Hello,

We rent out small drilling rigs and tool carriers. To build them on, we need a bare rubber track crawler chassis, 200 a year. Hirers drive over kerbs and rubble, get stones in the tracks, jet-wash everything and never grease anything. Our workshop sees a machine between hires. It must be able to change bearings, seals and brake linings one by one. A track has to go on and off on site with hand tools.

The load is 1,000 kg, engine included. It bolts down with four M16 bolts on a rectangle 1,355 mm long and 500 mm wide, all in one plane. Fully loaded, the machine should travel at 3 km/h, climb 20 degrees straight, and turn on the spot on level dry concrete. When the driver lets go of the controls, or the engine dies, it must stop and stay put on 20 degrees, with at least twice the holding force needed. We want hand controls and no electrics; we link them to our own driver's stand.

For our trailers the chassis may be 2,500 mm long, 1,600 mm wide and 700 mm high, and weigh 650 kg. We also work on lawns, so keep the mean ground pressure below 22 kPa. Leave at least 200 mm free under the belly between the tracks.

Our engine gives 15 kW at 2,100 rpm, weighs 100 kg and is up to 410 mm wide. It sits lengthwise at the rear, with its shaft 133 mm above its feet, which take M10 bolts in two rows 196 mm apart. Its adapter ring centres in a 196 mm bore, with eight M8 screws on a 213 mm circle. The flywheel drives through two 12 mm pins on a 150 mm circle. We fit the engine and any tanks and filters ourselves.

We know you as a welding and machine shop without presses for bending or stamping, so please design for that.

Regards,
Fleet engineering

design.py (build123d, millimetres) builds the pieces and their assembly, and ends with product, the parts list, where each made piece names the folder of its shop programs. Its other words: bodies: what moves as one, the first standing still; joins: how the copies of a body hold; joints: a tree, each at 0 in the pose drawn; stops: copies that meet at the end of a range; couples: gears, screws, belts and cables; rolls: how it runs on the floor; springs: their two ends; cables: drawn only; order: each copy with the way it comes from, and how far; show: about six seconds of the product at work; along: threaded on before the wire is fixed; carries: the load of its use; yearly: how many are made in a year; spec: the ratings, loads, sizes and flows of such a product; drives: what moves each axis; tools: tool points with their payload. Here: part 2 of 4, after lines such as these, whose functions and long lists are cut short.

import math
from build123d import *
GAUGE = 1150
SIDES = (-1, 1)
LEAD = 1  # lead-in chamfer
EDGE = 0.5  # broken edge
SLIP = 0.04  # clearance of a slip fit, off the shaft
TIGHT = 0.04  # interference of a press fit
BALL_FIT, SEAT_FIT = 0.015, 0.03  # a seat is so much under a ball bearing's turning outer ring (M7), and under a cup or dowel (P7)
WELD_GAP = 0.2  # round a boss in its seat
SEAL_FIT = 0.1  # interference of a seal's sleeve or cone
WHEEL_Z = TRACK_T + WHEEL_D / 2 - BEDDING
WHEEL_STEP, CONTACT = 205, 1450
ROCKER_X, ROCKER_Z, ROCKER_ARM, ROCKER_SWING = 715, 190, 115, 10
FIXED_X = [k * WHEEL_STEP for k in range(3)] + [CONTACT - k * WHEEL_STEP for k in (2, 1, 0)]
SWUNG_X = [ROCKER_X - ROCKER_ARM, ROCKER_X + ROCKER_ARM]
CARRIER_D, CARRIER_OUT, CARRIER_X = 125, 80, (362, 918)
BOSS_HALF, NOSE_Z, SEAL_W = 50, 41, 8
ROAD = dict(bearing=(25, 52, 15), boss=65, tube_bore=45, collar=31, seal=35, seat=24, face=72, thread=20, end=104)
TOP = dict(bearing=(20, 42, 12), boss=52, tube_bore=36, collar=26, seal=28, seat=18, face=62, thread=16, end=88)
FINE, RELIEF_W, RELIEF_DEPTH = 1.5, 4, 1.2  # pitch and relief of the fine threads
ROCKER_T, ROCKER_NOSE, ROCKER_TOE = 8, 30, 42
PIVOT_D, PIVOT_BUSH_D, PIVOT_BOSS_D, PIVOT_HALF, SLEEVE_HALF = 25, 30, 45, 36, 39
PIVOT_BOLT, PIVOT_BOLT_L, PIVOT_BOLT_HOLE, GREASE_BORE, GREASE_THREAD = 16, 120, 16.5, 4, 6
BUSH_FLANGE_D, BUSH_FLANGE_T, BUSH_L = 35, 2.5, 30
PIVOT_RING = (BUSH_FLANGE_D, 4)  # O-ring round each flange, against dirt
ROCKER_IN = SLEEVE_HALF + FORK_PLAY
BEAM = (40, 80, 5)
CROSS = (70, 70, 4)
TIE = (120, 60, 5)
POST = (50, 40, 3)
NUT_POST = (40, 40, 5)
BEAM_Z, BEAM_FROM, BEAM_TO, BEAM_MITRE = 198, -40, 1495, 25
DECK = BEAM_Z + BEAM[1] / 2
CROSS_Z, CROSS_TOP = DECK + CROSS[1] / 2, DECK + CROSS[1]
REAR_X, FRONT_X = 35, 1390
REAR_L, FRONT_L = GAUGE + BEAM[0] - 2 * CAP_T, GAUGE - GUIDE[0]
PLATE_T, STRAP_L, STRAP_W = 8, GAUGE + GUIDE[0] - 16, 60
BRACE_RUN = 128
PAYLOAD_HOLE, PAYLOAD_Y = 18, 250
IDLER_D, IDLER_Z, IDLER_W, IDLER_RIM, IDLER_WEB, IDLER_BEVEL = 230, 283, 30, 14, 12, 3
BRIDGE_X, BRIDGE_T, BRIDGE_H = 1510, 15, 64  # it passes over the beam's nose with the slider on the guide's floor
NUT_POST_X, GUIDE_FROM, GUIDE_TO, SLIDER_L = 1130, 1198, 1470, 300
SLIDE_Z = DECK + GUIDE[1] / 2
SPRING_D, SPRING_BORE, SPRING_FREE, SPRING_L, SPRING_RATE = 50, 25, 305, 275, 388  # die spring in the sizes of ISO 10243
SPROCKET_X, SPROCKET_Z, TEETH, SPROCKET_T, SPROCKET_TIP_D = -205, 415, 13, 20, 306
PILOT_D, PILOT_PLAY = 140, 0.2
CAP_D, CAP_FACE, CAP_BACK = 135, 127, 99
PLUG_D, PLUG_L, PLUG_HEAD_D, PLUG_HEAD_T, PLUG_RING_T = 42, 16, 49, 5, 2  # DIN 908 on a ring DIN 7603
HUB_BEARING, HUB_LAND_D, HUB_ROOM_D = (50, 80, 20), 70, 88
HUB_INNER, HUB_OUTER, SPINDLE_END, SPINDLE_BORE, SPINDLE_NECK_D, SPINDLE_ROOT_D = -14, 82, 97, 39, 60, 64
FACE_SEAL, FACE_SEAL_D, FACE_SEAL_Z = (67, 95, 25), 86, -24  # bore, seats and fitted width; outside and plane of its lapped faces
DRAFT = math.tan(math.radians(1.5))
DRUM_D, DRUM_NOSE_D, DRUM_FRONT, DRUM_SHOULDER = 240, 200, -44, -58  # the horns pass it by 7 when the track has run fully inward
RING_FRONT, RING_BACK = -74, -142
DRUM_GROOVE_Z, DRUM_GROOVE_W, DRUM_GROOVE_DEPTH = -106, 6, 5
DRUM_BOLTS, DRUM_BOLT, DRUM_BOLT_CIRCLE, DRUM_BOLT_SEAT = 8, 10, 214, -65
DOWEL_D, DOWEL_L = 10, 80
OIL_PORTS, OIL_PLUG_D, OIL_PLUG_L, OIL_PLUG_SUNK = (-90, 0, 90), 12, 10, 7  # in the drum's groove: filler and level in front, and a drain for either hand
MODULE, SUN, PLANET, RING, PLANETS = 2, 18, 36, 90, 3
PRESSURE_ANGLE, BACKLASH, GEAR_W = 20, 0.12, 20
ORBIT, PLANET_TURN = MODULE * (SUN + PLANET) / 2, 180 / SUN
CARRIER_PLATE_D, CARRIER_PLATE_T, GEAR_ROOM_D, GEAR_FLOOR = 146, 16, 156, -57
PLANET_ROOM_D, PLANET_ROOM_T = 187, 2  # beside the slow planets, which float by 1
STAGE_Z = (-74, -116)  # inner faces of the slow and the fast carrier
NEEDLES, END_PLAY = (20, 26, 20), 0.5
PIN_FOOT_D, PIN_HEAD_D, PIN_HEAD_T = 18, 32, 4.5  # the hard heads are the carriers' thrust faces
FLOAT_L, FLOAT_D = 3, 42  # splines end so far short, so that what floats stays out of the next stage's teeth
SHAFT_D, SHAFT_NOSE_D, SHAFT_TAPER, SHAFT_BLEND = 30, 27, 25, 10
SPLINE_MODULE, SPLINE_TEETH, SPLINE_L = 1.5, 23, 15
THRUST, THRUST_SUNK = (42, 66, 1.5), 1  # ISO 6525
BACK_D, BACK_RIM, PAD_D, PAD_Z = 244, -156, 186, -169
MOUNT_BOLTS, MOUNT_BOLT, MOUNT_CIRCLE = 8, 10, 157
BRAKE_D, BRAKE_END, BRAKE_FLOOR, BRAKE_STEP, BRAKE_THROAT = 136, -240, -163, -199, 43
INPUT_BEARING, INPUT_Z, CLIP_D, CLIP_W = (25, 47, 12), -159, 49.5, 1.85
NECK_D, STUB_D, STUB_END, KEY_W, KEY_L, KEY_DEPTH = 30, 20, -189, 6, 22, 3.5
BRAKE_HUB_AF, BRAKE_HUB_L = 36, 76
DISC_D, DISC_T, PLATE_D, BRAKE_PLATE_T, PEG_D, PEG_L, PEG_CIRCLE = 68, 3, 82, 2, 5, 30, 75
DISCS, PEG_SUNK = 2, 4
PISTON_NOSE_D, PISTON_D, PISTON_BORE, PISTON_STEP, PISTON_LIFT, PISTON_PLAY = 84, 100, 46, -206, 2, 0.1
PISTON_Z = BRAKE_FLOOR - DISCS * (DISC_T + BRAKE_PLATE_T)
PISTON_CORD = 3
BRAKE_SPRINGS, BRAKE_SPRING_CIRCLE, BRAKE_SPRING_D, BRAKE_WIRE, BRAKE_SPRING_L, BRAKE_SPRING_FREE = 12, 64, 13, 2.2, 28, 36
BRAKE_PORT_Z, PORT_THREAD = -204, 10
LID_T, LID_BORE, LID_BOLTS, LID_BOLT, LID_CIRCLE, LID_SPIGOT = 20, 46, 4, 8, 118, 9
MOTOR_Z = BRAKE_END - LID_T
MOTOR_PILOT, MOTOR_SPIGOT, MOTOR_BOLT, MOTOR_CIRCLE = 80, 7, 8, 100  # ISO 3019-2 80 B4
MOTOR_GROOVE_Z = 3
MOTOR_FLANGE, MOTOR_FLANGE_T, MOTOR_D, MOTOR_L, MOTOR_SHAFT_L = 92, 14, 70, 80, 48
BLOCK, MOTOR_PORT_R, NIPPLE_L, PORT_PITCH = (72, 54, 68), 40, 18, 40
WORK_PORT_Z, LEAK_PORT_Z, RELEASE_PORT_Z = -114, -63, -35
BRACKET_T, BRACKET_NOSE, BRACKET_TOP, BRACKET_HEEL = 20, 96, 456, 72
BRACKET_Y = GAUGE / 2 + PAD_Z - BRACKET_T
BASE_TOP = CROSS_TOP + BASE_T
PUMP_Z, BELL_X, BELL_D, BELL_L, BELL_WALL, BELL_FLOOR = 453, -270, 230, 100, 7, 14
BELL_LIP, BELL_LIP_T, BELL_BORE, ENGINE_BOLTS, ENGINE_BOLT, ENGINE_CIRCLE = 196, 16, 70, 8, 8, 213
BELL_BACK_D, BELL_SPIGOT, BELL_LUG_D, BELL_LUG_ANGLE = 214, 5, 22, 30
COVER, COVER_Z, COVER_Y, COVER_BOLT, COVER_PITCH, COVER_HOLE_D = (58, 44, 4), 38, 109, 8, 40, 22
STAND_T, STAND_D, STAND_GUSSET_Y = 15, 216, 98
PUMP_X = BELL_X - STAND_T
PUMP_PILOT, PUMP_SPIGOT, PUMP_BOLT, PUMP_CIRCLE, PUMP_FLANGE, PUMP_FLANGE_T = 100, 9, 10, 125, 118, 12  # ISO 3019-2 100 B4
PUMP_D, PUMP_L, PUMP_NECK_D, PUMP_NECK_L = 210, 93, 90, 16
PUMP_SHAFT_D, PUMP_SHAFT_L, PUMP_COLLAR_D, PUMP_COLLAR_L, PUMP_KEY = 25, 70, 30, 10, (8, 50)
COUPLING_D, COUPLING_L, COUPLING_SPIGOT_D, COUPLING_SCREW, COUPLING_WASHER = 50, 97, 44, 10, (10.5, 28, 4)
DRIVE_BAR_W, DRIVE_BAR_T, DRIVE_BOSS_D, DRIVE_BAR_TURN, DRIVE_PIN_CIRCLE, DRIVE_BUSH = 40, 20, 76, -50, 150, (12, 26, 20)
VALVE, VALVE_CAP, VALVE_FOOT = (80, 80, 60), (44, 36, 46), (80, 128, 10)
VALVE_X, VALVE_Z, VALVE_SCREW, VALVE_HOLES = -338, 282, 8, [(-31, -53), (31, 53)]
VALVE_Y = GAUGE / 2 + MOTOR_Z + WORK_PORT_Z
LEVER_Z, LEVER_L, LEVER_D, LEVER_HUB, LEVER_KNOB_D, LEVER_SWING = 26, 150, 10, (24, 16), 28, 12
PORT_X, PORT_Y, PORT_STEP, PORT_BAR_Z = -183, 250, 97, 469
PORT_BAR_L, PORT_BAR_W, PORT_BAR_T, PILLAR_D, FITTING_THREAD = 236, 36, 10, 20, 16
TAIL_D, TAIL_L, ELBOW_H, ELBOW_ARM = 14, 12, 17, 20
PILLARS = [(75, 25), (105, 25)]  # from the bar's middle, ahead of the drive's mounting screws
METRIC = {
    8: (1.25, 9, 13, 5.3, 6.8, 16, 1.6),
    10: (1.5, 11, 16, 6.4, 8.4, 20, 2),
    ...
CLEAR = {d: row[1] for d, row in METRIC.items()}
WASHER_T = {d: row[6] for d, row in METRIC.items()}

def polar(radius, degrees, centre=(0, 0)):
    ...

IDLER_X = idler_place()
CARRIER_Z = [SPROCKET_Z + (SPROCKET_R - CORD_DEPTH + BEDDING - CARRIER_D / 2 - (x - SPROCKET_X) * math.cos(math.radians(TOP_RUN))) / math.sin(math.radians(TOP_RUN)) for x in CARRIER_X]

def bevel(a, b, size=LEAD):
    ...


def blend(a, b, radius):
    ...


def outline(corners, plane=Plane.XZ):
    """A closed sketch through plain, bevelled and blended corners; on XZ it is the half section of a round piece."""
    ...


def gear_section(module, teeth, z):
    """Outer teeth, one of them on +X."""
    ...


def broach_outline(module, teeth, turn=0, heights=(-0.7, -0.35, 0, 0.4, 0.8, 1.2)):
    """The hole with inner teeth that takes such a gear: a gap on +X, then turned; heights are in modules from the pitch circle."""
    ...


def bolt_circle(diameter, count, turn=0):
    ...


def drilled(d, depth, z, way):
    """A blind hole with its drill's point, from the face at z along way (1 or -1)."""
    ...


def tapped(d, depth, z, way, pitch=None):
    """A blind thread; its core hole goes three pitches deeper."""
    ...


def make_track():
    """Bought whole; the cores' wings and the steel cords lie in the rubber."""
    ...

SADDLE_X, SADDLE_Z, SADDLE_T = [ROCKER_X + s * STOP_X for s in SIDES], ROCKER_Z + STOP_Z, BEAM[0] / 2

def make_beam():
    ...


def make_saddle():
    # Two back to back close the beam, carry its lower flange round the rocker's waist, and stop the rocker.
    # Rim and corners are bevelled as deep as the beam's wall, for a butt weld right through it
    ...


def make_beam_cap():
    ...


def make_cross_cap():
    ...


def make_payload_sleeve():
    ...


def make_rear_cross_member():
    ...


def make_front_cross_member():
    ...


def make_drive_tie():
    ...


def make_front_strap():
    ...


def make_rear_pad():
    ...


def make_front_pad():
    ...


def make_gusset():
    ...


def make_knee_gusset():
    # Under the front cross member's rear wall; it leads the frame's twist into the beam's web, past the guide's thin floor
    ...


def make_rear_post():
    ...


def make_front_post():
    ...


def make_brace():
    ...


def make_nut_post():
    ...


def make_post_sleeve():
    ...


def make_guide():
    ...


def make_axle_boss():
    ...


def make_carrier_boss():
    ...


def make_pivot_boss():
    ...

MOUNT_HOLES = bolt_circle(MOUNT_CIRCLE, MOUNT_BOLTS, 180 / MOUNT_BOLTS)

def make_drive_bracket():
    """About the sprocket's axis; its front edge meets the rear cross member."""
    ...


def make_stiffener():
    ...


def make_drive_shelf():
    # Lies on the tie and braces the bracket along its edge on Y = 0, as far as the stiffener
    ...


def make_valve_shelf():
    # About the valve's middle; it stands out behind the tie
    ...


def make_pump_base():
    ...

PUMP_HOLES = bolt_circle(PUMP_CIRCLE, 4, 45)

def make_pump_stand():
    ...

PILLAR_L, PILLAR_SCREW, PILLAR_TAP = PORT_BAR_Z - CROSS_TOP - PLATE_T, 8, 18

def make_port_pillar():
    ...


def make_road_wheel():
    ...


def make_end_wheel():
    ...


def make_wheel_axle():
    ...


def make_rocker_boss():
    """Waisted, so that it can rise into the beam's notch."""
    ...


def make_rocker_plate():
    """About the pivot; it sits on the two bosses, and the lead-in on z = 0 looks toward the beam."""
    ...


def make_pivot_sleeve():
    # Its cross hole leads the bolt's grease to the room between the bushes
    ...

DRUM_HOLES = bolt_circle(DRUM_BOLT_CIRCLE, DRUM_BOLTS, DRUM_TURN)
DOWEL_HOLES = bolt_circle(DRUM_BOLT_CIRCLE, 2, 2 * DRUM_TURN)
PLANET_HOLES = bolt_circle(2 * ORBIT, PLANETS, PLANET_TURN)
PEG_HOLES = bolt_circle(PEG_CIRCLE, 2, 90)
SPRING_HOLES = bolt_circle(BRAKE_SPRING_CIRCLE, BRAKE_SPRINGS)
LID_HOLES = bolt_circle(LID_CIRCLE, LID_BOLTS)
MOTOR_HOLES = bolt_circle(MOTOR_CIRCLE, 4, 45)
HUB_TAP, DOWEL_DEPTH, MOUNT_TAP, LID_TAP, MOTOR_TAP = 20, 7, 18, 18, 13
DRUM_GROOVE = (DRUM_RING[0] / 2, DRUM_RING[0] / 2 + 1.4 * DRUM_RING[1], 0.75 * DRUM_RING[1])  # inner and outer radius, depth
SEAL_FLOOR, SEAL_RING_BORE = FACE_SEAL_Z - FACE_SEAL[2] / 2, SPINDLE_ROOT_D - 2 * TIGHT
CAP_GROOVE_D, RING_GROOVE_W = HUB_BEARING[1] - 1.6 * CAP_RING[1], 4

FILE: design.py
SHAFT_END = CAP_FACE + PLUG_RING_T - PLUG_L - EDGE
# Module, teeth, the tip circle's radius, and where the full teeth end toward the shaft's middle, and which way that is
SHAFT_SPLINES = [(m, z, m * (z + 2) / 2, end, way) for m, z, end, way in ((MODULE, SUN, STAGE_Z[0] + CARRIER_PLATE_T, 1), (SPLINE_MODULE, SPLINE_TEETH, SHAFT_END - SPLINE_L, -1))]
TAPER_FEET = [end + way * (tip - SHAFT_D / 2) / math.tan(math.radians(SHAFT_TAPER)) for _, _, tip, end, way in SHAFT_SPLINES]


def make_half_shaft():
    # Splined at both ends, the inner spline with the sun's teeth. Both run out along tapers, which blend into the shaft.
    # Its skin is induction-hardened, and bears 170 MPa at the relief's pressure
    (*_, sun_r, sun_end, _), (*_, spline_r, spline_end, _) = SHAFT_SPLINES
    nose, start = SHAFT_NOSE_D / 2, STAGE_Z[0] + FLOAT_L
    section = [
        (0, STAGE_Z[0]), (nose, STAGE_Z[0]), blend(nose, start, 1), (sun_r, start), (sun_r, sun_end), *(blend(SHAFT_D / 2, z, SHAFT_BLEND) for z in TAPER_FEET),
        (spline_r, spline_end), (spline_r, SHAFT_END), (0, SHAFT_END),
    ]
    with BuildPart() as shaft:
        revolve(outline(section), Axis.Z)
        for (module, teeth, tip, _, way), z in zip(SHAFT_SPLINES, (STAGE_Z[0], SHAFT_END)):
            with BuildSketch(Plane.XY.offset(z)):
                Circle(tip + module)
                add(gear_section(module, teeth, 0), mode=Mode.SUBTRACT)
            extrude(amount=way * 2 * CARRIER_PLATE_T, mode=Mode.SUBTRACT)
    return shaft.part


SPINDLE_RELIEF_D, SPINDLE_RELIEF_Z = HUB_BEARING[0] - 2 * RELIEF_DEPTH, HUB_OUTER - 2
COUNTERBORE_D, THRUST_SEAT_D = 17.5, THRUST[1] + 0.3


def make_spindle_housing():
    seat, neck, root, relief = HUB_BEARING[0] / 2, SPINDLE_NECK_D / 2, SPINDLE_ROOT_D / 2, SPINDLE_RELIEF_Z
    section = [
        bevel(SPINDLE_BORE / 2, SPINDLE_END, EDGE), bevel(seat, SPINDLE_END, RELIEF_DEPTH), (seat, relief + RELIEF_W), (SPINDLE_RELIEF_D / 2, relief + RELIEF_W),
        (SPINDLE_RELIEF_D / 2, relief), (seat, relief), (seat, HUB_INNER), bevel(neck, HUB_INNER),
        blend(neck, SEAL_FLOOR, 1), bevel(root, SEAL_FLOOR, EDGE), blend(root, DRUM_FRONT, 2),
        (DRUM_NOSE_D / 2, DRUM_FRONT), (DRUM_D / 2, DRUM_SHOULDER), (DRUM_D / 2, RING_FRONT), (PLANET_ROOM_D / 2, RING_FRONT), (PLANET_ROOM_D / 2, RING_FRONT + PLANET_ROOM_T),
        bevel(GEAR_ROOM_D / 2, RING_FRONT + PLANET_ROOM_T), blend(GEAR_ROOM_D / 2, GEAR_FLOOR, 3), (THRUST_SEAT_D / 2, GEAR_FLOOR),
        (THRUST_SEAT_D / 2, GEAR_FLOOR + THRUST_SUNK), bevel(SPINDLE_BORE / 2, GEAR_FLOOR + THRUST_SUNK),
    ]
    with BuildPart() as housing:
        revolve(outline(section), Axis.Z)
        with Locations([(x, y, DRUM_FRONT) for x, y in DRUM_HOLES]):
            CounterBoreHole(CLEAR[DRUM_BOLT] / 2, COUNTERBORE_D / 2, DRUM_FRONT - DRUM_BOLT_SEAT)
        with Locations(DOWEL_HOLES):
            add(drilled(DOWEL_D, DOWEL_DEPTH, RING_FRONT, 1), mode=Mode.SUBTRACT)
    return housing.part


DOWEL_SEAT_D = DOWEL_D - SEAT_FIT
RING_HOLE = broach_outline(MODULE, RING, 180 / RING, (-0.95, 0, 1.2))
OIL_MOUTHS = [Rot(0, 0, angle) * Pos(DRUM_D / 2, 0, DRUM_GROOVE_Z) * Rot(0, 90, 0) for angle in OIL_PORTS]
GUTTER_D, GUTTER_Z = MODULE * RING + 7, [DRUM_GROOVE_Z + s * 7 for s in SIDES]  # between the stages' teeth; the oil ports open into it
OIL_TAP, OIL_BORE_L = OIL_PLUG_SUNK + OIL_PLUG_L + 3, (DRUM_D - GUTTER_D) / 2 + 1


def drum_groove(z, way):
    """The corners of the O-ring's groove in a joint face, going inward."""
    inner, outer, depth = DRUM_GROOVE
    return [(outer, z), (outer, z + way * depth), (inner, z + way * depth), (inner, z)]


def make_ring_gear():
    # Cut from bar that comes quenched and tempered to 30 HRC; its hollow flanks bear 580 MPa at the relief's pressure
    r, groove = DRUM_D / 2, (DRUM_GROOVE_Z - DRUM_GROOVE_W / 2, DRUM_GROOVE_Z + DRUM_GROOVE_W / 2)
    bore = MODULE * (RING - 2) / 2
    section = [
        (bore, RING_BACK), *drum_groove(RING_BACK, 1)[::-1], bevel(r, RING_BACK, 3), (r, groove[0]), (r - DRUM_GROOVE_DEPTH, groove[0]),
        (r - DRUM_GROOVE_DEPTH, groove[1]), (r, groove[1]), (r, RING_FRONT), *drum_groove(RING_FRONT, -1), (bore, RING_FRONT),
        (bore, GUTTER_Z[1]), (GUTTER_D / 2, GUTTER_Z[1]), (GUTTER_D / 2, GUTTER_Z[0]), (bore, GUTTER_Z[0]),
    ]
    with BuildPart() as ring:
        revolve(outline(section), Axis.Z)
        with Locations(DRUM_HOLES):
            Hole(CLEAR[DRUM_BOLT] / 2)
        with Locations(DOWEL_HOLES):
            Hole(DOWEL_SEAT_D / 2)
        with Locations(OIL_MOUTHS):
            add(drilled(OIL_PLUG_D + 1, OIL_PLUG_SUNK, 0, -1), mode=Mode.SUBTRACT)
            Hole(OIL_PLUG_D / 2, OIL_TAP)
            Hole((OIL_PLUG_D - FINE) / 2, OIL_BORE_L)
        extrude(outline(RING_HOLE, Plane.XY.offset(RING_BACK)), RING_FRONT - RING_BACK, mode=Mode.SUBTRACT)
    return ring.part


CARRIER_HOLE = broach_outline(MODULE, SUN)


def make_planet_carrier():
    # One for each stage; the pins stand toward -Z
    bore, r = MODULE * (SUN - 2) / 2, CARRIER_PLATE_D / 2
    with BuildPart() as plate:
        revolve(outline([(bore, FLOAT_L), (FLOAT_D / 2, FLOAT_L), (FLOAT_D / 2, 0), bevel(r, 0), bevel(r, CARRIER_PLATE_T, 2), (bore, CARRIER_PLATE_T)]), Axis.Z)
        extrude(outline(CARRIER_HOLE, Plane.XY), CARRIER_PLATE_T, mode=Mode.SUBTRACT)
        with Locations(PLANET_HOLES):
            Hole(PIN_FOOT_D / 2)
    return plate.part


JOURNAL_L = GEAR_W + 2 * END_PLAY


def make_planet_pin(stock=0):
    """Stock is what is left a side for grinding."""
    foot, journal, head, tip = (PIN_FOOT_D + TIGHT) / 2 + stock, (NEEDLES[0] - SLIP) / 2 + stock, -JOURNAL_L - PIN_HEAD_T, CARRIER_PLATE_T - EDGE
    section = [
        (0, head), bevel(PIN_HEAD_D / 2, head, EDGE), (PIN_HEAD_D / 2, -JOURNAL_L), blend(journal, -JOURNAL_L, EDGE), (journal, 0), (foot, 0), bevel(foot, tip, LEAD + stock), (0, tip),
    ]
    with BuildPart() as pin:
        revolve(outline(section), Axis.Z)
    return pin.part


PLANET_BORE = NEEDLES[1] - SEAT_FIT


def make_planet():
    with BuildPart() as gear:
        extrude(gear_section(MODULE, PLANET, 0), GEAR_W)
        Hole(PLANET_BORE / 2)
        chamfer(gear.edges().filter_by(GeomType.CIRCLE).filter_by(lambda e: abs(e.radius - PLANET_BORE / 2) < 0.01), EDGE)
    return gear.part


SUN_L = STAGE_Z[0] - STAGE_Z[1] - END_PLAY


def make_sun():
    # Its teeth also spline it into the fast carrier
    nose = SHAFT_NOSE_D / 2
    with BuildPart() as gear:
        revolve(outline([(0, 0), (nose, 0), blend(nose, FLOAT_L, 1), (nose + 1.5, FLOAT_L), (nose + 1.5, SUN_L), (0, SUN_L)]), Axis.Z)
        extrude(gear_section(MODULE, SUN, FLOAT_L), SUN_L - FLOAT_L)
    return gear.part


PINION_FACE = STAGE_Z[1] - END_PLAY
KEY_Z = (INPUT_Z + STUB_END) / 2 - 1


def make_input_pinion():
    seat, stub, shoulder = INPUT_BEARING[0] / 2, (STUB_D + TIGHT) / 2, INPUT_Z + INPUT_BEARING[2]
    section = [
        (0, STUB_END), bevel(stub, STUB_END), (stub, INPUT_Z + EDGE), bevel(seat, INPUT_Z + EDGE, EDGE), (seat, shoulder), (NECK_D / 2, shoulder),
        (NECK_D / 2, PINION_FACE), (0, PINION_FACE),
    ]
    with BuildPart() as pinion:
        revolve(outline(section), Axis.Z)
        extrude(gear_section(MODULE, SUN, PINION_FACE - GEAR_W), GEAR_W)
        with BuildSketch(Plane.YZ.offset(STUB_D / 2 - KEY_DEPTH)):
            with Locations((0, KEY_Z)):
                SlotOverall(KEY_L, KEY_W, 90)
        extrude(amount=KEY_W, mode=Mode.SUBTRACT)
    return pinion.part


PORT_DEPTH, PORT_BORE, PEG_SEAT_D = 9, 4, PEG_D - SEAT_FIT
CLIP_Z = INPUT_Z + INPUT_BEARING[2]


def make_brake_housing():
    seat, pilot = INPUT_BEARING[1] / 2, (PILOT_D - 2 * SLIP) / 2
    pilot_end = PAD_Z - BRACKET_T
    section = [
        bevel(BACK_D / 2, RING_BACK, 3), bevel(seat, RING_BACK), (seat, CLIP_Z + CLIP_W), (CLIP_D / 2, CLIP_Z + CLIP_W),
        (CLIP_D / 2, CLIP_Z), (seat, CLIP_Z), (seat, INPUT_Z), (BRAKE_THROAT / 2, INPUT_Z), (BRAKE_THROAT / 2, BRAKE_FLOOR), (PISTON_NOSE_D / 2, BRAKE_FLOOR),
        bevel(PISTON_NOSE_D / 2, BRAKE_STEP), (PISTON_D / 2, BRAKE_STEP), bevel(PISTON_D / 2, BRAKE_END), bevel(BRAKE_D / 2, BRAKE_END),
        (BRAKE_D / 2, pilot_end - 2), (pilot, pilot_end), (pilot, PAD_Z), bevel(PAD_D / 2, PAD_Z), blend(PAD_D / 2, BACK_RIM, 3), bevel(BACK_D / 2, BACK_RIM, 3),
    ]
    with BuildPart() as housing:
        revolve(outline(section), Axis.Z)
        with Locations(DRUM_HOLES):
            Hole(DRUM_BOLT / 2)
        with Locations(DOWEL_HOLES):
            add(drilled(DOWEL_D, DOWEL_DEPTH, RING_BACK, -1), mode=Mode.SUBTRACT)
        with Locations(MOUNT_HOLES):
            add(tapped(MOUNT_BOLT, MOUNT_TAP, PAD_Z, 1), mode=Mode.SUBTRACT)
        with Locations(LID_HOLES):
            add(tapped(LID_BOLT, LID_TAP, BRAKE_END, 1), mode=Mode.SUBTRACT)
        with Locations(PEG_HOLES):
            Hole(PEG_SEAT_D / 2)
        with Locations(Plane((-BRAKE_D / 2, 0, BRAKE_PORT_Z), z_dir=(-1, 0, 0))):
            add(tapped(PORT_THREAD, PORT_DEPTH, 0, -1, 1), mode=Mode.SUBTRACT)
            Hole(PORT_BORE / 2, (BRAKE_D - PISTON_NOSE_D) / 2 - 4)
    return housing.part


BRAKE_HUB_NOSE = 3.5
KEYWAY_TO = STUB_D / 2 + 2.8


def make_brake_hub():
    # Couples motor and pinion, and carries the discs on its hexagon
    end, corner = INPUT_Z - BRAKE_HUB_L, BRAKE_HUB_AF / 2 + 2
    section = [
        bevel(STUB_D / 2, INPUT_Z, EDGE), (NECK_D / 2, INPUT_Z), (NECK_D / 2, INPUT_Z - BRAKE_HUB_NOSE), (corner + 2, INPUT_Z - BRAKE_HUB_NOSE),
        bevel(corner + 2, end, 3), bevel(STUB_D / 2, end, EDGE),
    ]
    with BuildPart() as hub:
        revolve(outline(section), Axis.Z)
        with BuildSketch(Plane.XY.offset(end)):
            RegularPolygon(BRAKE_HUB_AF / 2, 6, major_radius=False)
            with Locations((KEYWAY_TO / 2, 0)):
                Rectangle(KEYWAY_TO, KEY_W, mode=Mode.SUBTRACT)
        extrude(amount=BRAKE_HUB_L, mode=Mode.INTERSECT)
    return hub.part


def make_brake_plate():
    # One lies on each disc, notched for the pegs, so that the piston takes no torque
    with BuildPart() as plate:
        with BuildSketch():
            Circle(PLATE_D / 2)
            Circle(PISTON_BORE / 2, mode=Mode.SUBTRACT)
            with Locations([(0, s * (PEG_CIRCLE / 2 + PEG_D)) for s in SIDES]):
                SlotCenterToCenter(2 * PEG_D, PEG_D + 0.4, 90, mode=Mode.SUBTRACT)
        extrude(amount=BRAKE_PLATE_T)
    return plate.part


PISTON_BACK = BRAKE_END + LID_SPIGOT + PISTON_LIFT
PISTON_GROOVES = [(PISTON_NOSE_D - 1.6 * PISTON_CORD, BRAKE_STEP + 6), (PISTON_D - 1.6 * PISTON_CORD, BRAKE_PORT_Z - 12)]  # floor diameter, middle
PISTON_RELIEF, SPRING_FLOOR = 5, BRAKE_END + LID_SPIGOT + BRAKE_SPRING_L


def ring_groove(r, floor_d, z, way):
    """The corners of an O-ring's groove in a round of radius r, going along way."""
    first, last = z - way * RING_GROOVE_W / 2, z + way * RING_GROOVE_W / 2
    return [(r, first), (floor_d / 2, first), (floor_d / 2, last), (r, last)]


def make_brake_piston():
    # Oil on its step lifts it off the discs; its nose stands clear of the pegs
    nose, skirt = (PISTON_NOSE_D - PISTON_PLAY) / 2, (PISTON_D - PISTON_PLAY) / 2
    section = [
        (PISTON_BORE / 2, PISTON_Z), (DISC_D / 2, PISTON_Z), (DISC_D / 2, PISTON_Z - PISTON_RELIEF), bevel(nose, PISTON_Z - PISTON_RELIEF),
        *ring_groove(nose, *PISTON_GROOVES[0], -1), (nose, PISTON_STEP), bevel(skirt, PISTON_STEP), *ring_groove(skirt, *PISTON_GROOVES[1], -1),
        bevel(skirt, PISTON_BACK, EDGE), bevel(PISTON_BORE / 2, PISTON_BACK),
    ]
    with BuildPart() as piston:
        revolve(outline(section), Axis.Z)
        with Locations([(x, y, (PISTON_BACK + SPRING_FLOOR) / 2) for x, y in SPRING_HOLES]):
            Cylinder((BRAKE_SPRING_D + 1) / 2, SPRING_FLOOR - PISTON_BACK, mode=Mode.SUBTRACT)
    return piston.part


def make_brake_spring():
    return sleeve(BRAKE_SPRING_D - 2 * BRAKE_WIRE, BRAKE_SPRING_D, BRAKE_SPRING_L)


LID_GROOVE = (PISTON_GROOVES[1][0], BRAKE_END + LID_SPIGOT / 2)  # takes the same O-ring as the piston's skirt


def make_motor_flange():
    # Closes the brake, takes its springs and centres the motor
    spigot, top = (PISTON_D - 2 * SLIP) / 2, BRAKE_END + LID_SPIGOT
    section = [
        (LID_BORE / 2, top), bevel(spigot, top, EDGE), *ring_groove(spigot, *LID_GROOVE, -1), (spigot, BRAKE_END),
        bevel(BRAKE_D / 2, BRAKE_END, EDGE), bevel(BRAKE_D / 2, MOTOR_Z), bevel(MOTOR_PILOT / 2, MOTOR_Z), (MOTOR_PILOT / 2, MOTOR_Z + MOTOR_SPIGOT + 1),
        (LID_BORE / 2, MOTOR_Z + MOTOR_SPIGOT + 1),
    ]
    with BuildPart() as lid:
        revolve(outline(section), Axis.Z)
        with Locations([(x, y, BRAKE_END) for x, y in LID_HOLES]):
            Hole(CLEAR[LID_BOLT] / 2)
        with Locations(MOTOR_HOLES):
            add(tapped(MOTOR_BOLT, MOTOR_TAP, MOTOR_Z, 1), mode=Mode.SUBTRACT)
    return lid.part


# Bell housing, coupling and port bar. Z runs forward from the pump stand, but up in the port bar.

ENGINE_HOLES, ENGINE_TAP = bolt_circle(ENGINE_CIRCLE, ENGINE_BOLTS, 180 / ENGINE_BOLTS), 14
BELL_RIM_Z = BELL_L - BELL_LIP_T
BELL_WAIST_R, BELL_RIM_R = BELL_BACK_D / 2 + BELL_RIM_Z * DRAFT, BELL_D / 2 - BELL_LIP_T * DRAFT
BELL_OUTSIDE = [blend(BELL_BACK_D / 2, 0, 8), blend(BELL_WAIST_R, BELL_RIM_Z - 2, 3), blend(BELL_RIM_R, BELL_RIM_Z, 2)]
BELL_INSIDE = [blend(BELL_WAIST_R - BELL_WALL, BELL_RIM_Z - 16, 8), blend(BELL_BACK_D / 2 - BELL_WALL, BELL_FLOOR, 8)]
COVER_SEAT = Pos(0, COVER_Y, COVER_Z) * Rot(-90 - math.degrees(math.atan(DRAFT)), 0, 0)
COVER_HOLES = [(s * COVER_PITCH / 2, 0) for s in SIDES]


def bell_bosses(top):
    """The cover's seat and the rim's two lugs, which end at top."""
    with BuildPart() as bosses:
        for z in (BELL_FLOOR, BELL_RIM_Z + 4):
            grown = (z - COVER_Z) * DRAFT
            with BuildSketch(Plane.XY.offset(z)):
                Polygon(*((s * (COVER[0] / 2 + wider + grown), COVER_Y + grown - lower) for s, wider, lower in ((1, 8, 10), (1, 1, 0), (-1, 1, 0), (-1, 8, 10))), align=None)
        loft(ruled=True)
        with Locations([(*polar(BELL_D / 2 - 2, 90 + s * (90 - BELL_LUG_ANGLE)), BELL_RIM_Z + 2) for s in SIDES]):
            Cone(BELL_LUG_D / 2, BELL_LUG_D / 2 + (top - BELL_RIM_Z - 2) * DRAFT, top - BELL_RIM_Z - 2, align=(Align.CENTER, Align.CENTER, Align.MIN))
    return bosses.part


def make_bell_housing():
    spigot = (PUMP_PILOT - 2 * SLIP) / 2
    outside = [(0, -BELL_SPIGOT), bevel(spigot, -BELL_SPIGOT), (spigot, 0), *BELL_OUTSIDE, (BELL_D / 2, BELL_L), (0, BELL_L)]
    inside = [
        (0, BELL_L), (BELL_LIP / 2 + LEAD, BELL_L), (BELL_LIP / 2, BELL_L - LEAD), (BELL_LIP / 2, BELL_RIM_Z - 6), *BELL_INSIDE,
        (BELL_BORE / 2, BELL_FLOOR), (BELL_BORE / 2, -BELL_SPIGOT), (0, -BELL_SPIGOT),
    ]
    with BuildPart() as bell:
        revolve(outline(outside), Axis.Z)
        add(bell_bosses(BELL_L))
        revolve(outline(inside), Axis.Z, mode=Mode.SUBTRACT)
        with Locations(PUMP_HOLES):
            Hole(CLEAR[PUMP_BOLT] / 2)
        with Locations(ENGINE_HOLES):
            add(tapped(ENGINE_BOLT, ENGINE_TAP, BELL_L, -1), mode=Mode.SUBTRACT)
        with Locations(COVER_SEAT):
            Hole(COVER_HOLE_D / 2, 3 * BELL_WALL)
            with Locations(COVER_HOLES):
                Hole(COVER_BOLT / 2, 3 * BELL_WALL)
    return bell.part


def make_bell_cover():
    with BuildPart() as cover:
        with BuildSketch():
            RectangleRounded(*COVER[:2], 8)
        extrude(amount=COVER[2])
        with Locations(COVER_HOLES):
            Hole(CLEAR[COVER_BOLT] / 2)
    return cover.part


PUMP_KEYWAY_TO, COUPLING_ROOM_D, COUPLING_FLOOR = PUMP_SHAFT_D / 2 + 3.3, COUPLING_WASHER[1] + 5, PUMP_SHAFT_L - PUMP_COLLAR_L + 1


def make_coupling_hub():
    # Keyed on the whole length of the pump's shaft; a screw in the shaft's end draws it against the collar
    shoulder, spigot = COUPLING_L - DRIVE_BAR_T, (COUPLING_SPIGOT_D - WELD_GAP) / 2
    section = [
        bevel(PUMP_SHAFT_D / 2, 0, EDGE), bevel(COUPLING_D / 2, 0), (COUPLING_D / 2, shoulder), (spigot, shoulder), bevel(spigot, COUPLING_L),
        bevel(COUPLING_ROOM_D / 2, COUPLING_L, EDGE), (COUPLING_ROOM_D / 2, COUPLING_FLOOR), (PUMP_SHAFT_D / 2, COUPLING_FLOOR),
    ]
    with BuildPart() as hub:
        revolve(outline(section), Axis.Z)
        with Locations((PUMP_KEYWAY_TO / 2, 0, COUPLING_L / 2)):
            Box(PUMP_KEYWAY_TO, PUMP_KEY[0], COUPLING_L, mode=Mode.SUBTRACT)
    return hub.part


DRIVE_EYES, DRIVE_EYE_D = bolt_circle(DRIVE_PIN_CIRCLE, 2), DRIVE_BUSH[1] - SEAT_FIT


def make_drive_bar():
    """The two pins of the engine's flywheel go into the rubber bushes in its eyes."""
    with BuildPart() as bar:
        with BuildSketch():
            SlotCenterToCenter(DRIVE_PIN_CIRCLE, DRIVE_BAR_W)
            Circle(DRIVE_BOSS_D / 2)
            Circle(COUPLING_SPIGOT_D / 2, mode=Mode.SUBTRACT)
        extrude(amount=DRIVE_BAR_T)
        with Locations([(x, y, DRIVE_BAR_T) for x, y in DRIVE_EYES]):
            CounterSinkHole(DRIVE_EYE_D / 2, DRIVE_EYE_D / 2 + EDGE, counter_sink_angle=90)
    return bar.part


PORTS = [(k * PORT_STEP, 0) for k in (-1, 0, 1)]
COUNTERSINK_D = 2.24 * PILLAR_SCREW


def make_port_bar():
    (first, out), (last, _) = PILLARS
    with BuildPart() as bar:
        with BuildSketch():
            SlotOverall(PORT_BAR_L, PORT_BAR_W)
            with Locations(((first + last) / 2, out / 2)):
                RectangleRounded(last - first + 26, out + 26, 12)  # lug for the pillars
        extrude(amount=PORT_BAR_T)
        with Locations(PORTS):
            Hole(FITTING_THREAD / 2)
        with Locations([(x, y, PORT_BAR_T) for x, y in PILLARS]):
            CounterSinkHole(CLEAR[PILLAR_SCREW] / 2, COUNTERSINK_D / 2, counter_sink_angle=90)
    return bar.part


# Bought parts


def sleeve(bore, outside, length, z=0):
    with BuildPart() as ring:
        with BuildSketch(Plane.XY.offset(z)):
            Circle(outside / 2)
            Circle(bore / 2, mode=Mode.SUBTRACT)
        extrude(amount=length)
    return ring.part


def hexagon(across, height, z=0):
    """With its corners turned off at both faces."""
    corner, drop = across / math.sqrt(3) + 0.1, across * 0.05
    with BuildPart() as head:
        with BuildSketch(Plane.XY.offset(z)):
            RegularPolygon(across / 2, 6, major_radius=False)
        extrude(amount=height)
        turned_off = [(0, z), (across / 2 - 0.2, z), (corner, z + drop), (corner, z + height - drop), (across / 2 - 0.2, z + height), (0, z + height)]
        revolve(outline(turned_off), Axis.Z, mode=Mode.INTERSECT)
    return head.part


def socket(across, depth, z):
    with BuildPart() as key:
        with BuildSketch(Plane.XY.offset(z)):
            RegularPolygon(across / 2, 6, major_radius=False)
        extrude(amount=-depth)
    return key.part


def make_rod(d, length):
    with BuildPart() as rod:
        revolve(outline([(0, 0), (d / 2, 0), bevel(d / 2, -length, 0.6), (0, -length)]), Axis.Z)
    return rod.part


def make_bolt(d, length):
    with BuildPart() as bolt:
        add([make_rod(d, length), hexagon(*METRIC[d][2:4])])
    return bolt.part


def make_cap_screw(d, length):
    with BuildPart() as screw:
        revolve(outline([(0, 0), (METRIC[d][2] / 2, 0), bevel(METRIC[d][2] / 2, d, d / 10), (0, d)]), Axis.Z)
        add(make_rod(d, length))
        add(socket(d - 2, 0.55 * d, d), mode=Mode.SUBTRACT)
    return screw.part


def make_sunk_screw(d, length):
    with BuildPart() as screw:
        revolve(outline([(0, 0), (1.12 * d, 0), (d / 2, -0.62 * d), bevel(d / 2, -length, 0.8), (0, -length)]), Axis.Z)
        add(socket(d - 3, 0.44 * d, 0), mode=Mode.SUBTRACT)
    return screw.part


def make_set_screw(d, length):
    with BuildPart() as screw:
        add(make_rod(d, length))
        add(socket(d / 2, 0.4 * d, 0), mode=Mode.SUBTRACT)
    return screw.part


def make_nut(d, nylon=False):
    across, height = METRIC[d][2], METRIC[d][4]
    with BuildPart() as nut:
        add(hexagon(across, height))
        if nylon:
            revolve(outline([(0, height), (0.47 * across, height), (0.4 * across, height + 0.3 * d), (0, height + 0.3 * d)]), Axis.Z)
        Hole(d / 2)
    return nut.part


def make_washer(d):
    return sleeve(d + 1, *METRIC[d][5:])


def make_dowel(d, length):
    with BuildPart() as pin:
        revolve(outline([(0, 0), bevel(d / 2, 0, d / 10), bevel(d / 2, length, d / 10), (0, length)]), Axis.Z)
    return pin.part


def make_inner_ring(bore, outside, width):
    return sleeve(bore, bore + 0.32 * (outside - bore), width)


def make_outer_ring(bore, outside, width):
    inside = (bore + 0.32 * (outside - bore)) / 2 + 0.3
    with BuildPart() as ring:
        revolve(outline([(inside, 0), bevel(outside / 2, 0, 0.3), bevel(outside / 2, width, 0.3), (inside, width)]), Axis.Z)
    return ring.part


def make_cone():
    """The inner ring of a hub bearing with its rollers, large end on z = 0."""
    r, width = HUB_BEARING[0] / 2, HUB_BEARING[2]
    with BuildPart() as ring:
        revolve(outline([(r, 0), (r + 7, 0), (r + 12.4, 4.5), (r + 8.5, width - 2), (r + 4, width - 2), (r + 4, width), (r, width)]), Axis.Z)
    return ring.part


def make_cup():
    r, outside, width = HUB_BEARING[0] / 2, HUB_BEARING[1] / 2, HUB_BEARING[2]
    with BuildPart() as ring:
        revolve(outline([(r + 12.5, 4.5), (outside, 4.5), bevel(outside, width, EDGE), (r + 8.6, width), (r + 8.6, width - 2)]), Axis.Z)
    return ring.part


def make_seal(bore, outside, width):
    """Two lips with grease between them, open toward z = 0."""
    r, case = bore / 2, outside / 2
    section = [
        (case, 0), (case, width), (r, width), (r, width - 1), (r + 1.5, width - 2), (r + 1.5, width - 3.5), (r, 2), (r, 1), (r + 3, 1), (r + 3, width - 2),
        (case - 2, width - 2), (case - 2, 0),
    ]
    with BuildPart() as seal:
        revolve(outline(section), Axis.Z)
    return seal.part


RUNNER_T = 0.8


def make_seal_case(bore, outside, width):
    """The fixed part of a cassette seal: two lips press on the sleeve, and one on the flinger. The dirt side is at z = width."""
    lip, case, flinger = bore / 2 + RUNNER_T - 0.2, outside / 2, width - RUNNER_T + 0.2
    section = [
        (lip + 2, 0), (case, 0), (case, width), (case - 1.2, width), (case - 1.2, width - 2), (case - 2.5, width - 2), (case - 2.5, flinger), (case - 3.5, flinger),
        (case - 4, width - 2), (lip, width - 2), (lip, width - 3), (lip + 1.5, width / 2), (lip, 2), (lip, 1),
    ]
    with BuildPart() as seal:
        revolve(outline(section), Axis.Z)
    return seal.part


def make_seal_runner(bore, outside, width):
    """Its turning part: the hardened sleeve that the lips run on, and the flinger."""
    inside, track, rim = (bore - SEAL_FIT) / 2, bore / 2 + RUNNER_T, outside / 2 - 1.5
    with BuildPart() as runner:
        revolve(outline([(inside, 0), (track, 0), (track, width - RUNNER_T), (rim, width - RUNNER_T), (rim, width), (inside, width)]), Axis.Z)
    return runner.part


def make_face_seal():
    """One half: the hard iron ring, lapped on z = 0, and the rubber cone that presses it."""
    bore, seat, floor, face = FACE_SEAL[0] / 2, (FACE_SEAL[1] + SEAL_FIT) / 2, FACE_SEAL[2] / 2, FACE_SEAL_D / 2
    section = [(face - 3, 0), (face, 0), (face, 3), (seat, floor - 5), (seat, floor), (face, floor), (bore + 3, 7), (bore + 3, 9), (bore, 9), (bore, 1)]
    with BuildPart() as ring:
        revolve(outline(section), Axis.Z)
    return ring.part


GREASE_TAP = 6


def make_pivot_bolt():
    """Drilled from its head to the middle of the pivot, and across there."""
    head, middle = METRIC[PIVOT_BOLT][3], -ROCKER_IN - ROCKER_T
    with BuildPart() as bolt:
        add(make_bolt(PIVOT_BOLT, PIVOT_BOLT_L))
        add(tapped(GREASE_THREAD, GREASE_TAP, head, -1, 1), mode=Mode.SUBTRACT)
        add(drilled(GREASE_BORE + 0.5, head - middle + GREASE_BORE, head, -1), mode=Mode.SUBTRACT)
        with Locations(Pos(0, 0, middle) * Plane.XZ.location):
            Hole(GREASE_BORE / 2)
    return bolt.part


def make_grease_nipple():
    with BuildPart() as end:
        add([hexagon(7, 3), make_rod(GREASE_THREAD, GREASE_TAP - 1)])
        revolve(outline([(0, 3), (2.9, 3), (2.2, 6), blend(3.4, 8, 1), (2, 10), (0, 10)]), Axis.Z)
    return end.part


def make_o_ring(bore, cord):
    with BuildPart() as ring:
        Torus((bore + cord) / 2, cord / 2)
    return ring.part


def make_pivot_bush():
    r, case, tip = PIVOT_D / 2, PIVOT_BUSH_D / 2, BUSH_FLANGE_T - BUSH_L
    with BuildPart() as bush:
        revolve(outline([(r, tip), bevel(case, tip, EDGE), (case, 0), (BUSH_FLANGE_D / 2, 0), (BUSH_FLANGE_D / 2, BUSH_FLANGE_T), (r, BUSH_FLANGE_T)]), Axis.Z)
    return bush.part

LOCK_NUT_D, LOCK_NUT_H = 70, 14


def make_lock_nut():
    with BuildPart() as nut:
        revolve(outline([(HUB_BEARING[0] / 2, 0), (LOCK_NUT_D / 2 - 4, 0), (LOCK_NUT_D / 2, 3), (LOCK_NUT_D / 2, LOCK_NUT_H), (HUB_BEARING[0] / 2, LOCK_NUT_H)]), Axis.Z)
        with PolarLocations(LOCK_NUT_D / 2, 4):
            Box(5, 6, 2 * LOCK_NUT_H, mode=Mode.SUBTRACT)
    return nut.part


def make_end_plug():
    with BuildPart() as plug:
        revolve(outline([(0, 0), (PLUG_HEAD_D / 2, 0), bevel(PLUG_HEAD_D / 2, PLUG_HEAD_T), (0, PLUG_HEAD_T)]), Axis.Z)
        add(make_rod(PLUG_D, PLUG_L))
        add(socket(22, 10.5, PLUG_HEAD_T), mode=Mode.SUBTRACT)
    return plug.part


def make_circlip():
    with BuildPart() as clip:
        add(sleeve(CLIP_D - 8, CLIP_D, CLIP_W - 0.1))
        with Locations((CLIP_D / 2, 0)):
            Box(12, 8, 10, mode=Mode.SUBTRACT)
    return clip.part


def make_key():
    """Lies along Z, and stands out toward +X."""
    with BuildPart() as key:
        with BuildSketch(Plane.YZ):
            SlotOverall(KEY_L, KEY_W, 90)
        extrude(amount=KEY_W)
    return key.part


def make_brake_disc():
    with BuildPart() as disc:
        with BuildSketch():
            Circle(DISC_D / 2)
            RegularPolygon(BRAKE_HUB_AF / 2 + 0.1, 6, major_radius=False, mode=Mode.SUBTRACT)
        extrude(amount=DISC_T)
    return disc.part


def nipple(across, z=0):
    """The union of a hose or pipe: hexagon and tail, standing on z."""
    with BuildPart() as end:
        with BuildSketch(Plane.XY.offset(z)):
            RegularPolygon(across / 2, 6, major_radius=False)
        extrude(amount=NIPPLE_L / 2)
        with Locations((0, 0, z + NIPPLE_L / 2)):
            Cylinder(across / 2 - 1, NIPPLE_L)
    return end.part


def make_brake_nipple():
    with BuildPart() as end:
        add([nipple(14), make_rod(PORT_THREAD, PORT_DEPTH - 2)])
        Hole(PORT_BORE / 2)
    return end.part


def make_port_fitting():
    """Screwed into the port bar, with a cap on top and the hose's tail below."""
    with BuildPart() as fitting:
        add([hexagon(27, 16), hexagon(22, 14, 20), make_rod(FITTING_THREAD, PORT_BAR_T), make_rod(TAIL_D, PORT_BAR_T + TAIL_L)])
        revolve(outline([(0, 0), (9, 0), blend(9, 46, 4), (0, 46)]), Axis.Z)
    return fitting.part


def make_port_elbow():
    # Swivels on the tail of the fitting above the motor, and leads off toward -Y
    with BuildPart() as elbow:
        add(hexagon(19, ELBOW_H, -ELBOW_H))
        with Locations(Plane((0, 0, -ELBOW_H / 2), x_dir=(1, 0, 0), z_dir=(0, -1, 0))):
            Cylinder(6, ELBOW_ARM, align=(Align.CENTER, Align.CENTER, Align.MIN))
            add(nipple(17, ELBOW_ARM))
        Hole(TAIL_D / 2, TAIL_L)
    return elbow.part


BARREL = (56, 30, 72)  # the cylinder block of a motor or pump: diameter, and the depths of its two faces


def barrel_room(d):
    with BuildPart() as room:
        r, front, back = BARREL[0] / 2 + 1, -BARREL[1] + 0.1, -BARREL[2] - 0.1
        revolve(outline([(0, back), (r, back), (r, front), (d / 2, front), (d / 2, d), (0, d)]), Axis.Z)
    return room.part


def keyed_shaft(d, length, key, key_l):
    """The turning part of a motor or pump, whose flange lies on z = 0."""
    with BuildPart() as shaft:
        r = (d - SLIP) / 2
        revolve(outline([(0, -BARREL[2]), (BARREL[0] / 2, -BARREL[2]), (BARREL[0] / 2, -BARREL[1]), (r, -BARREL[1]), bevel(r, length), (0, length)]), Axis.Z)
        with BuildSketch(Plane.YZ):
            with Locations((0, length - 2 - key_l / 2)):
                SlotOverall(key_l, key, 90)
        extrude(amount=d / 2 + 2.5)
    return shaft.part


def side_port(angle, r, z, across):
    """A boss that stands out to r, with a hose's end on it."""
    with BuildPart() as port:
        with Locations(Rot(0, 0, angle) * Pos(r, 0, z) * Rot(0, 90, 0)):
            Cylinder(0.6 * across + 1, 12, align=(Align.CENTER, Align.CENTER, Align.MAX))
            add(nipple(across))
    return port.part


# Angle, place along the axis and hexagon: the two work ports, brake release, leak oil
MOTOR_PORTS = [(180, WORK_PORT_Z + s * PORT_PITCH / 2, 22) for s in SIDES] + [(180, RELEASE_PORT_Z, 14), (0, LEAK_PORT_Z, 17)]


def make_motor():
    # Swash plate motor with its brake valve in the block
    with BuildPart() as motor:
        with BuildSketch():
            RectangleRounded(MOTOR_FLANGE, MOTOR_FLANGE, 10)
        extrude(amount=-MOTOR_FLANGE_T)
        pilot = (MOTOR_PILOT - SLIP) / 2
        spigot = [(pilot, 0), *ring_groove(pilot, CAP_GROOVE_D, MOTOR_GROOVE_Z, 1), bevel(pilot, MOTOR_SPIGOT), (0, MOTOR_SPIGOT)]
        revolve(outline([(0, -MOTOR_L), blend(MOTOR_D / 2, -MOTOR_L, 3), (MOTOR_D / 2, 0), *spigot]), Axis.Z)
        with BuildSketch(Plane.XY.offset(-MOTOR_L)):
            with Locations((BLOCK[0] / 2 - MOTOR_PORT_R, 0)):
                RectangleRounded(*BLOCK[:2], 2)
        extrude(amount=-BLOCK[2])
        add([side_port(angle, MOTOR_PORT_R, z, across) for angle, z, across in MOTOR_PORTS])
        with Locations(MOTOR_HOLES):
            Hole(CLEAR[MOTOR_BOLT] / 2)
        add(barrel_room(STUB_D), mode=Mode.SUBTRACT)
    return motor.part


def make_motor_shaft():
    return keyed_shaft(STUB_D, MOTOR_SHAFT_L, KEY_W, KEY_L)


# Angle, place along the axis and hexagon: the right and the left outlet, vent, suction
PUMP_PORTS = [(180, -73, 22), (0, -73, 22), (12, -42, 17), (155, -53, 36)]
PUMP_PORT_R, PUMP_TAP = PUMP_D / 2 + 1, 22


def make_pump():
    """Radial piston pump with Y up and X to the left."""
    pilot, r, neck, body = (PUMP_PILOT - SLIP) / 2, PUMP_D / 2, PUMP_NECK_D / 2, -PUMP_FLANGE_T - PUMP_NECK_L
    with BuildPart() as pump:
        with BuildSketch():
            RectangleRounded(PUMP_FLANGE, PUMP_FLANGE, 14)
            with Locations(PUMP_HOLES):
                Circle(CLEAR[PUMP_BOLT] / 2, mode=Mode.SUBTRACT)
        extrude(amount=-PUMP_FLANGE_T)
        revolve(outline([(0, -PUMP_L), blend(r, -PUMP_L, 4), bevel(r, body, 2), (neck, body), (neck, 0), (pilot, 0), bevel(pilot, PUMP_SPIGOT), (0, PUMP_SPIGOT)]), Axis.Z)
        add([side_port(angle, PUMP_PORT_R, z, across) for angle, z, across in PUMP_PORTS])
        add(barrel_room(PUMP_COLLAR_D + 2 * SLIP), mode=Mode.SUBTRACT)
    return pump.part


def make_pump_shaft():
    with BuildPart() as shaft:
        add(keyed_shaft(PUMP_SHAFT_D, PUMP_SHAFT_L, *PUMP_KEY))
        with BuildSketch(Plane.XY.offset(PUMP_COLLAR_L)):
            Circle(PUMP_COLLAR_D / 2)
        extrude(amount=-PUMP_COLLAR_L - BARREL[1])
        add(tapped(COUPLING_SCREW, PUMP_TAP, PUMP_SHAFT_L, -1), mode=Mode.SUBTRACT)
    return shaft.part


LEVER_Y = (VALVE[1] + VALVE_CAP[1]) / 2


def make_valve():
    # The spool lies along Y, and either cap takes the lever. On top, the work ports stand in front, pressure (left) and tank (right) behind
    with BuildPart() as valve:
        for length, width, height in (VALVE, VALVE_FOOT, (VALVE_CAP[0], VALVE[1] + 2 * VALVE_CAP[1], VALVE_CAP[2])):
            with BuildSketch():
                RectangleRounded(length, width, 4)
            extrude(amount=height)
        with GridLocations(PORT_PITCH, PORT_PITCH, 2, 2):
            add(nipple(22, VALVE[2]))
        with Locations(VALVE_HOLES):
            Hole(CLEAR[VALVE_SCREW] / 2)
        with BuildSketch(Plane.YZ):
            for s in SIDES:
                pivot = (s * LEVER_Y, LEVER_Z)
                feet = [polar(LEVER_D / 2, 90 + hand * (90 + LEVER_SWING), pivot) for hand in SIDES]
                tips = [polar(LEVER_Z, 90 + hand * LEVER_SWING, foot) for hand, foot in zip(SIDES, feet)]
                Polygon(feet[0], *tips, feet[1], align=None)
                with Locations(pivot):
                    Circle(LEVER_HUB[0] / 2 + 0.05)
        extrude(amount=LEVER_HUB[1] / 2 + 0.1, both=True, mode=Mode.SUBTRACT)
    return valve.part


def make_valve_lever():
    # About its pivot
    with BuildPart() as lever:
        Cylinder(LEVER_HUB[0] / 2, LEVER_HUB[1], rotation=(0, 90, 0))
        Cylinder(LEVER_D / 2, LEVER_L, align=(Align.CENTER, Align.CENTER, Align.MIN))
        with Locations((0, 0, LEVER_L)):
            Sphere(LEVER_KNOB_D / 2)
    return lever.part


# Places


def across(x, y, z, way=1):
    """On an axis across the chassis, Z pointing to the left (1) or right (-1)."""
    return Location(Plane((x, y, z), x_dir=(1, 0, 0), z_dir=(0, way, 0)))


def along(x, y, z, way=1):
    """On an axis along the chassis, Z pointing forward (1) or back (-1), Y up."""
    return Location(Plane((x, y, z), x_dir=(0, way, 0), z_dir=(way, 0, 0)))


def upright(x, y, z, thickness):
    """A plate that stands along the chassis, centred on y, its Y up."""
    return across(x, y + thickness / 2, z, -1)


def both_ends(stations, z=0):
    return [across(*station, way) * Pos(0, 0, z) for station in stations for way in SIDES]


def back_to_back(stations, z=0):
    """Two plates that stand along the chassis, their Y up and their Z away from each other."""
    return [across(*station, way) * Pos(0, 0, z) * Rot(0, 0, 90 + 90 * way) for station in stations for way in SIDES]


def in_drives(z=0, spots=((0, 0),), inward=False):
    return [drive * Pos(x, y, z) * Rot(180 * inward, 0, 0) for drive in DRIVES for x, y in spots]


TRACK_Y = [side * GAUGE / 2 for side in SIDES]
STATIONS = [(x, y, WHEEL_Z) for y in TRACK_Y for x in sorted(FIXED_X + SWUNG_X)]
PLAIN = [station for station in STATIONS if station[0] in (0, CONTACT)]
RIBBED = [station for station in STATIONS if station not in PLAIN]
SWUNG = [station for station in STATIONS if station[0] in SWUNG_X]
FIXED = [station for station in STATIONS if station not in SWUNG]
CARRIERS = [(x, y, z) for y in TRACK_Y for x, z in zip(CARRIER_X, CARRIER_Z)]
PIVOTS = [(ROCKER_X, y, ROCKER_Z) for y in TRACK_Y]
IDLERS = [(IDLER_X, y, IDLER_Z) for y in TRACK_Y]
ROAD_SEAL, TOP_SEAL = ((kit["seal"], kit["bearing"][1], SEAL_W) for kit in (ROAD, TOP))
DRIVES = [across(SPROCKET_X, y, SPROCKET_Z, side) for side, y in zip(SIDES, TRACK_Y)]
PUMP = along(PUMP_X, 0, PUMP_Z)
BELL = along(BELL_X, 0, PUMP_Z)
COUPLING = PUMP * Pos(0, 0, PUMP_COLLAR_L) * Rot(0, 0, DRIVE_BAR_TURN)
VALVES = [Pos(VALVE_X, side * VALVE_Y, VALVE_Z) for side in SIDES]
LEVERS = [valve * Pos(0, side * LEVER_Y, LEVER_Z) for side, valve in zip(SIDES, VALVES)]
PORT_BAR = Pos(PORT_X, PORT_Y, PORT_BAR_Z)
ELBOW = PORT_BAR * Pos(0, 0, -EDGE)
SPRING_X = BRIDGE_X - SPRING_L
DISC_Z = [BRAKE_FLOOR - DISC_T - k * (DISC_T + BRAKE_PLATE_T) for k in range(DISCS)]
PLANET_PLACES = [drive * Rot(0, 0, PLANET_TURN + 360 * k / PLANETS) * Pos(ORBIT, 0, z) for drive in DRIVES for z in STAGE_Z for k in range(PLANETS)]
PISTON_RINGS = [(math.floor(d), PISTON_CORD) for d, _ in PISTON_GROOVES]

if __name__ == "__main__":
    def at(places, piece):
        return [place * piece for place in places]

    assembly = Compound(children=[
        *at([Pos(0, y, 0) for y in TRACK_Y], make_track()),  # Track
        *at([Pos(0, y, BEAM_Z) for y in TRACK_Y], make_beam()),  # Beam
        *at([Pos(x, y, BEAM_Z) * Rot(0, s * (90 - BEAM_MITRE), 0) for y in TRACK_Y for s, x in zip(SIDES, (BEAM_FROM, BEAM_TO))], make_beam_cap()),  # Beam cap
        *at([across(*station) for station in FIXED], make_axle_boss()),  # Axle boss
        *at(back_to_back([(x, y, SADDLE_Z) for y in TRACK_Y for x in SADDLE_X]), make_saddle()),  # Saddle
        *at([across(*pivot) for pivot in PIVOTS], make_pivot_boss()),  # Pivot boss
        *at([Pos(CARRIER_X[0], y, DECK) for y in TRACK_Y], make_rear_post()),  # Rear post
        *at([Pos(CARRIER_X[1], y, DECK) for y in TRACK_Y], make_front_post()),  # Front post
        *at([Pos(x - s * (POST[0] + BRACE_RUN) / 2, y, DECK + BRACE_RUN / 2) * Rot(0, -s * 45, 0) for y in TRACK_Y for s, x in zip(SIDES, CARRIER_X)], make_brace()),  # Brace
        *at([across(*station) for station in CARRIERS], make_carrier_boss()),  # Carrier boss
        *at([Pos(NUT_POST_X, y, DECK) for y in TRACK_Y], make_nut_post()),  # Nut post
        *at([along(NUT_POST_X - NUT_POST[0] / 2, y, SLIDE_Z) for y in TRACK_Y], make_post_sleeve()),  # Post sleeve
        *at([Pos(GUIDE_FROM, y, SLIDE_Z) for y in TRACK_Y], make_guide()),  # Guide
        Pos(REAR_X, 0, CROSS_Z) * make_rear_cross_member(),  # Rear cross member-1
        *at([across(REAR_X, s * REAR_L / 2, CROSS_Z, s) for s in SIDES], make_cross_cap()),  # Cross cap
        *at([upright(REAR_X + CROSS[0] / 2, y, DECK, PLATE_T) for y in TRACK_Y] + [upright(BELL_X, s * STAND_GUSSET_Y, BASE_TOP, PLATE_T) for s in SIDES], make_gusset()),  # Gusset
        Pos(FRONT_X, 0, CROSS_Z) * make_front_cross_member(),  # Front cross member-1
        Pos(FRONT_X, 0, CROSS_TOP) * make_front_strap(),  # Front strap-1
        *at([along(FRONT_X - CROSS[0] / 2 + (1 - s) * PLATE_T / 2, s * (GAUGE - BEAM[0]) / 2, DECK, s) * Rot(0, 0, 180) for s in SIDES], make_knee_gusset()),  # Knee gusset
        *at([Pos(x, s * PAYLOAD_Y, DECK) for x in (REAR_X, FRONT_X) for s in SIDES], make_payload_sleeve()),  # Payload sleeve
        *at([Pos(REAR_X, s * PAYLOAD_Y, CROSS_TOP) for s in SIDES], make_rear_pad()),  # Rear pad
        *at([Pos(FRONT_X, s * PAYLOAD_Y, CROSS_TOP + PLATE_T) for s in SIDES], make_front_pad()),  # Front pad
        *at([upright(SPROCKET_X, s * (BRACKET_Y + BRACKET_T / 2), SPROCKET_Z, BRACKET_T) for s in SIDES], make_drive_bracket()),  # Drive bracket
        *at([along(REAR_X - CROSS[0] / 2 + (s - 1) * PLATE_T / 2, s * BRACKET_Y, DECK, -s) for s in SIDES], make_stiffener()),  # Stiffener
        Pos(SPROCKET_X, 0, CROSS_TOP - TIE[1] / 2) * make_drive_tie(),  # Drive tie-1
        *at([Pos(0, s * BRACKET_Y, CROSS_TOP + (1 - s) * PLATE_T / 2) * Rot(90 - 90 * s, 0, 0) for s in SIDES], make_drive_shelf()),  # Drive shelf
        *at([valve * Pos(0, 0, -PLATE_T) for valve in VALVES], make_valve_shelf()),  # Valve shelf
        Pos(0, 0, CROSS_TOP) * make_pump_base(),  # Pump base-1
        PUMP * make_pump_stand(),  # Pump stand-1
        *at([PORT_BAR * Pos(x, y, -PILLAR_L) for x, y in PILLARS], make_port_pillar()),  # Port pillar
        *at([across(*station) for station in SWUNG], make_rocker_boss()),  # Rocker boss
        *at(back_to_back(PIVOTS, ROCKER_IN), make_rocker_plate()),  # Rocker plate
        *at(both_ends(PIVOTS, PIVOT_HALF), make_pivot_bush()),  # Pivot bush
        *at(both_ends(PIVOTS, (PIVOT_HALF + ROCKER_IN) / 2), make_o_ring(*PIVOT_RING)),  # Pivot O-ring
        *at([across(*pivot) for pivot in PIVOTS], make_pivot_sleeve()),  # Pivot sleeve
        *at([across(*pivot, s) * Pos(0, 0, ROCKER_IN + ROCKER_T) for s, pivot in zip(SIDES, PIVOTS)], make_pivot_bolt()),  # Pivot bolt
        *at([across(*pivot, s) * Pos(0, 0, ROCKER_IN + ROCKER_T + METRIC[PIVOT_BOLT][3]) for s, pivot in zip(SIDES, PIVOTS)], make_grease_nipple()),  # Grease nipple
        *at([across(*pivot, -s) * Pos(0, 0, ROCKER_IN + ROCKER_T) for s, pivot in zip(SIDES, PIVOTS)], make_nut(PIVOT_BOLT, True)),  # Pivot nut
        *at([across(*station) for station in STATIONS], make_wheel_axle()),  # Wheel axle
        *at(both_ends(STATIONS, NOSE_Z - ROAD["bearing"][2]), make_inner_ring(*ROAD["bearing"])),  # Wheel bearing inner
        *at(both_ends(STATIONS, NOSE_Z - ROAD["bearing"][2]), make_outer_ring(*ROAD["bearing"])),  # Wheel bearing outer
        *at(both_ends(STATIONS, BOSS_HALF - SEAL_W), make_seal_case(*ROAD_SEAL)),  # Wheel seal
        *at(both_ends(STATIONS, BOSS_HALF - SEAL_W), make_seal_runner(*ROAD_SEAL)),  # Wheel seal runner
        *at([place * Rot(0, 0, 90) for place in both_ends(RIBBED)], make_road_wheel()),  # Road wheel
        *at(both_ends(PLAIN), make_end_wheel()),  # End wheel
        *at(both_ends(STATIONS, ROAD["face"]), make_washer(ROAD["thread"])),  # Wheel washer
        *at(both_ends(STATIONS, ROAD["face"] + WASHER_T[ROAD["thread"]]), make_nut(ROAD["thread"], True)),  # Wheel nut
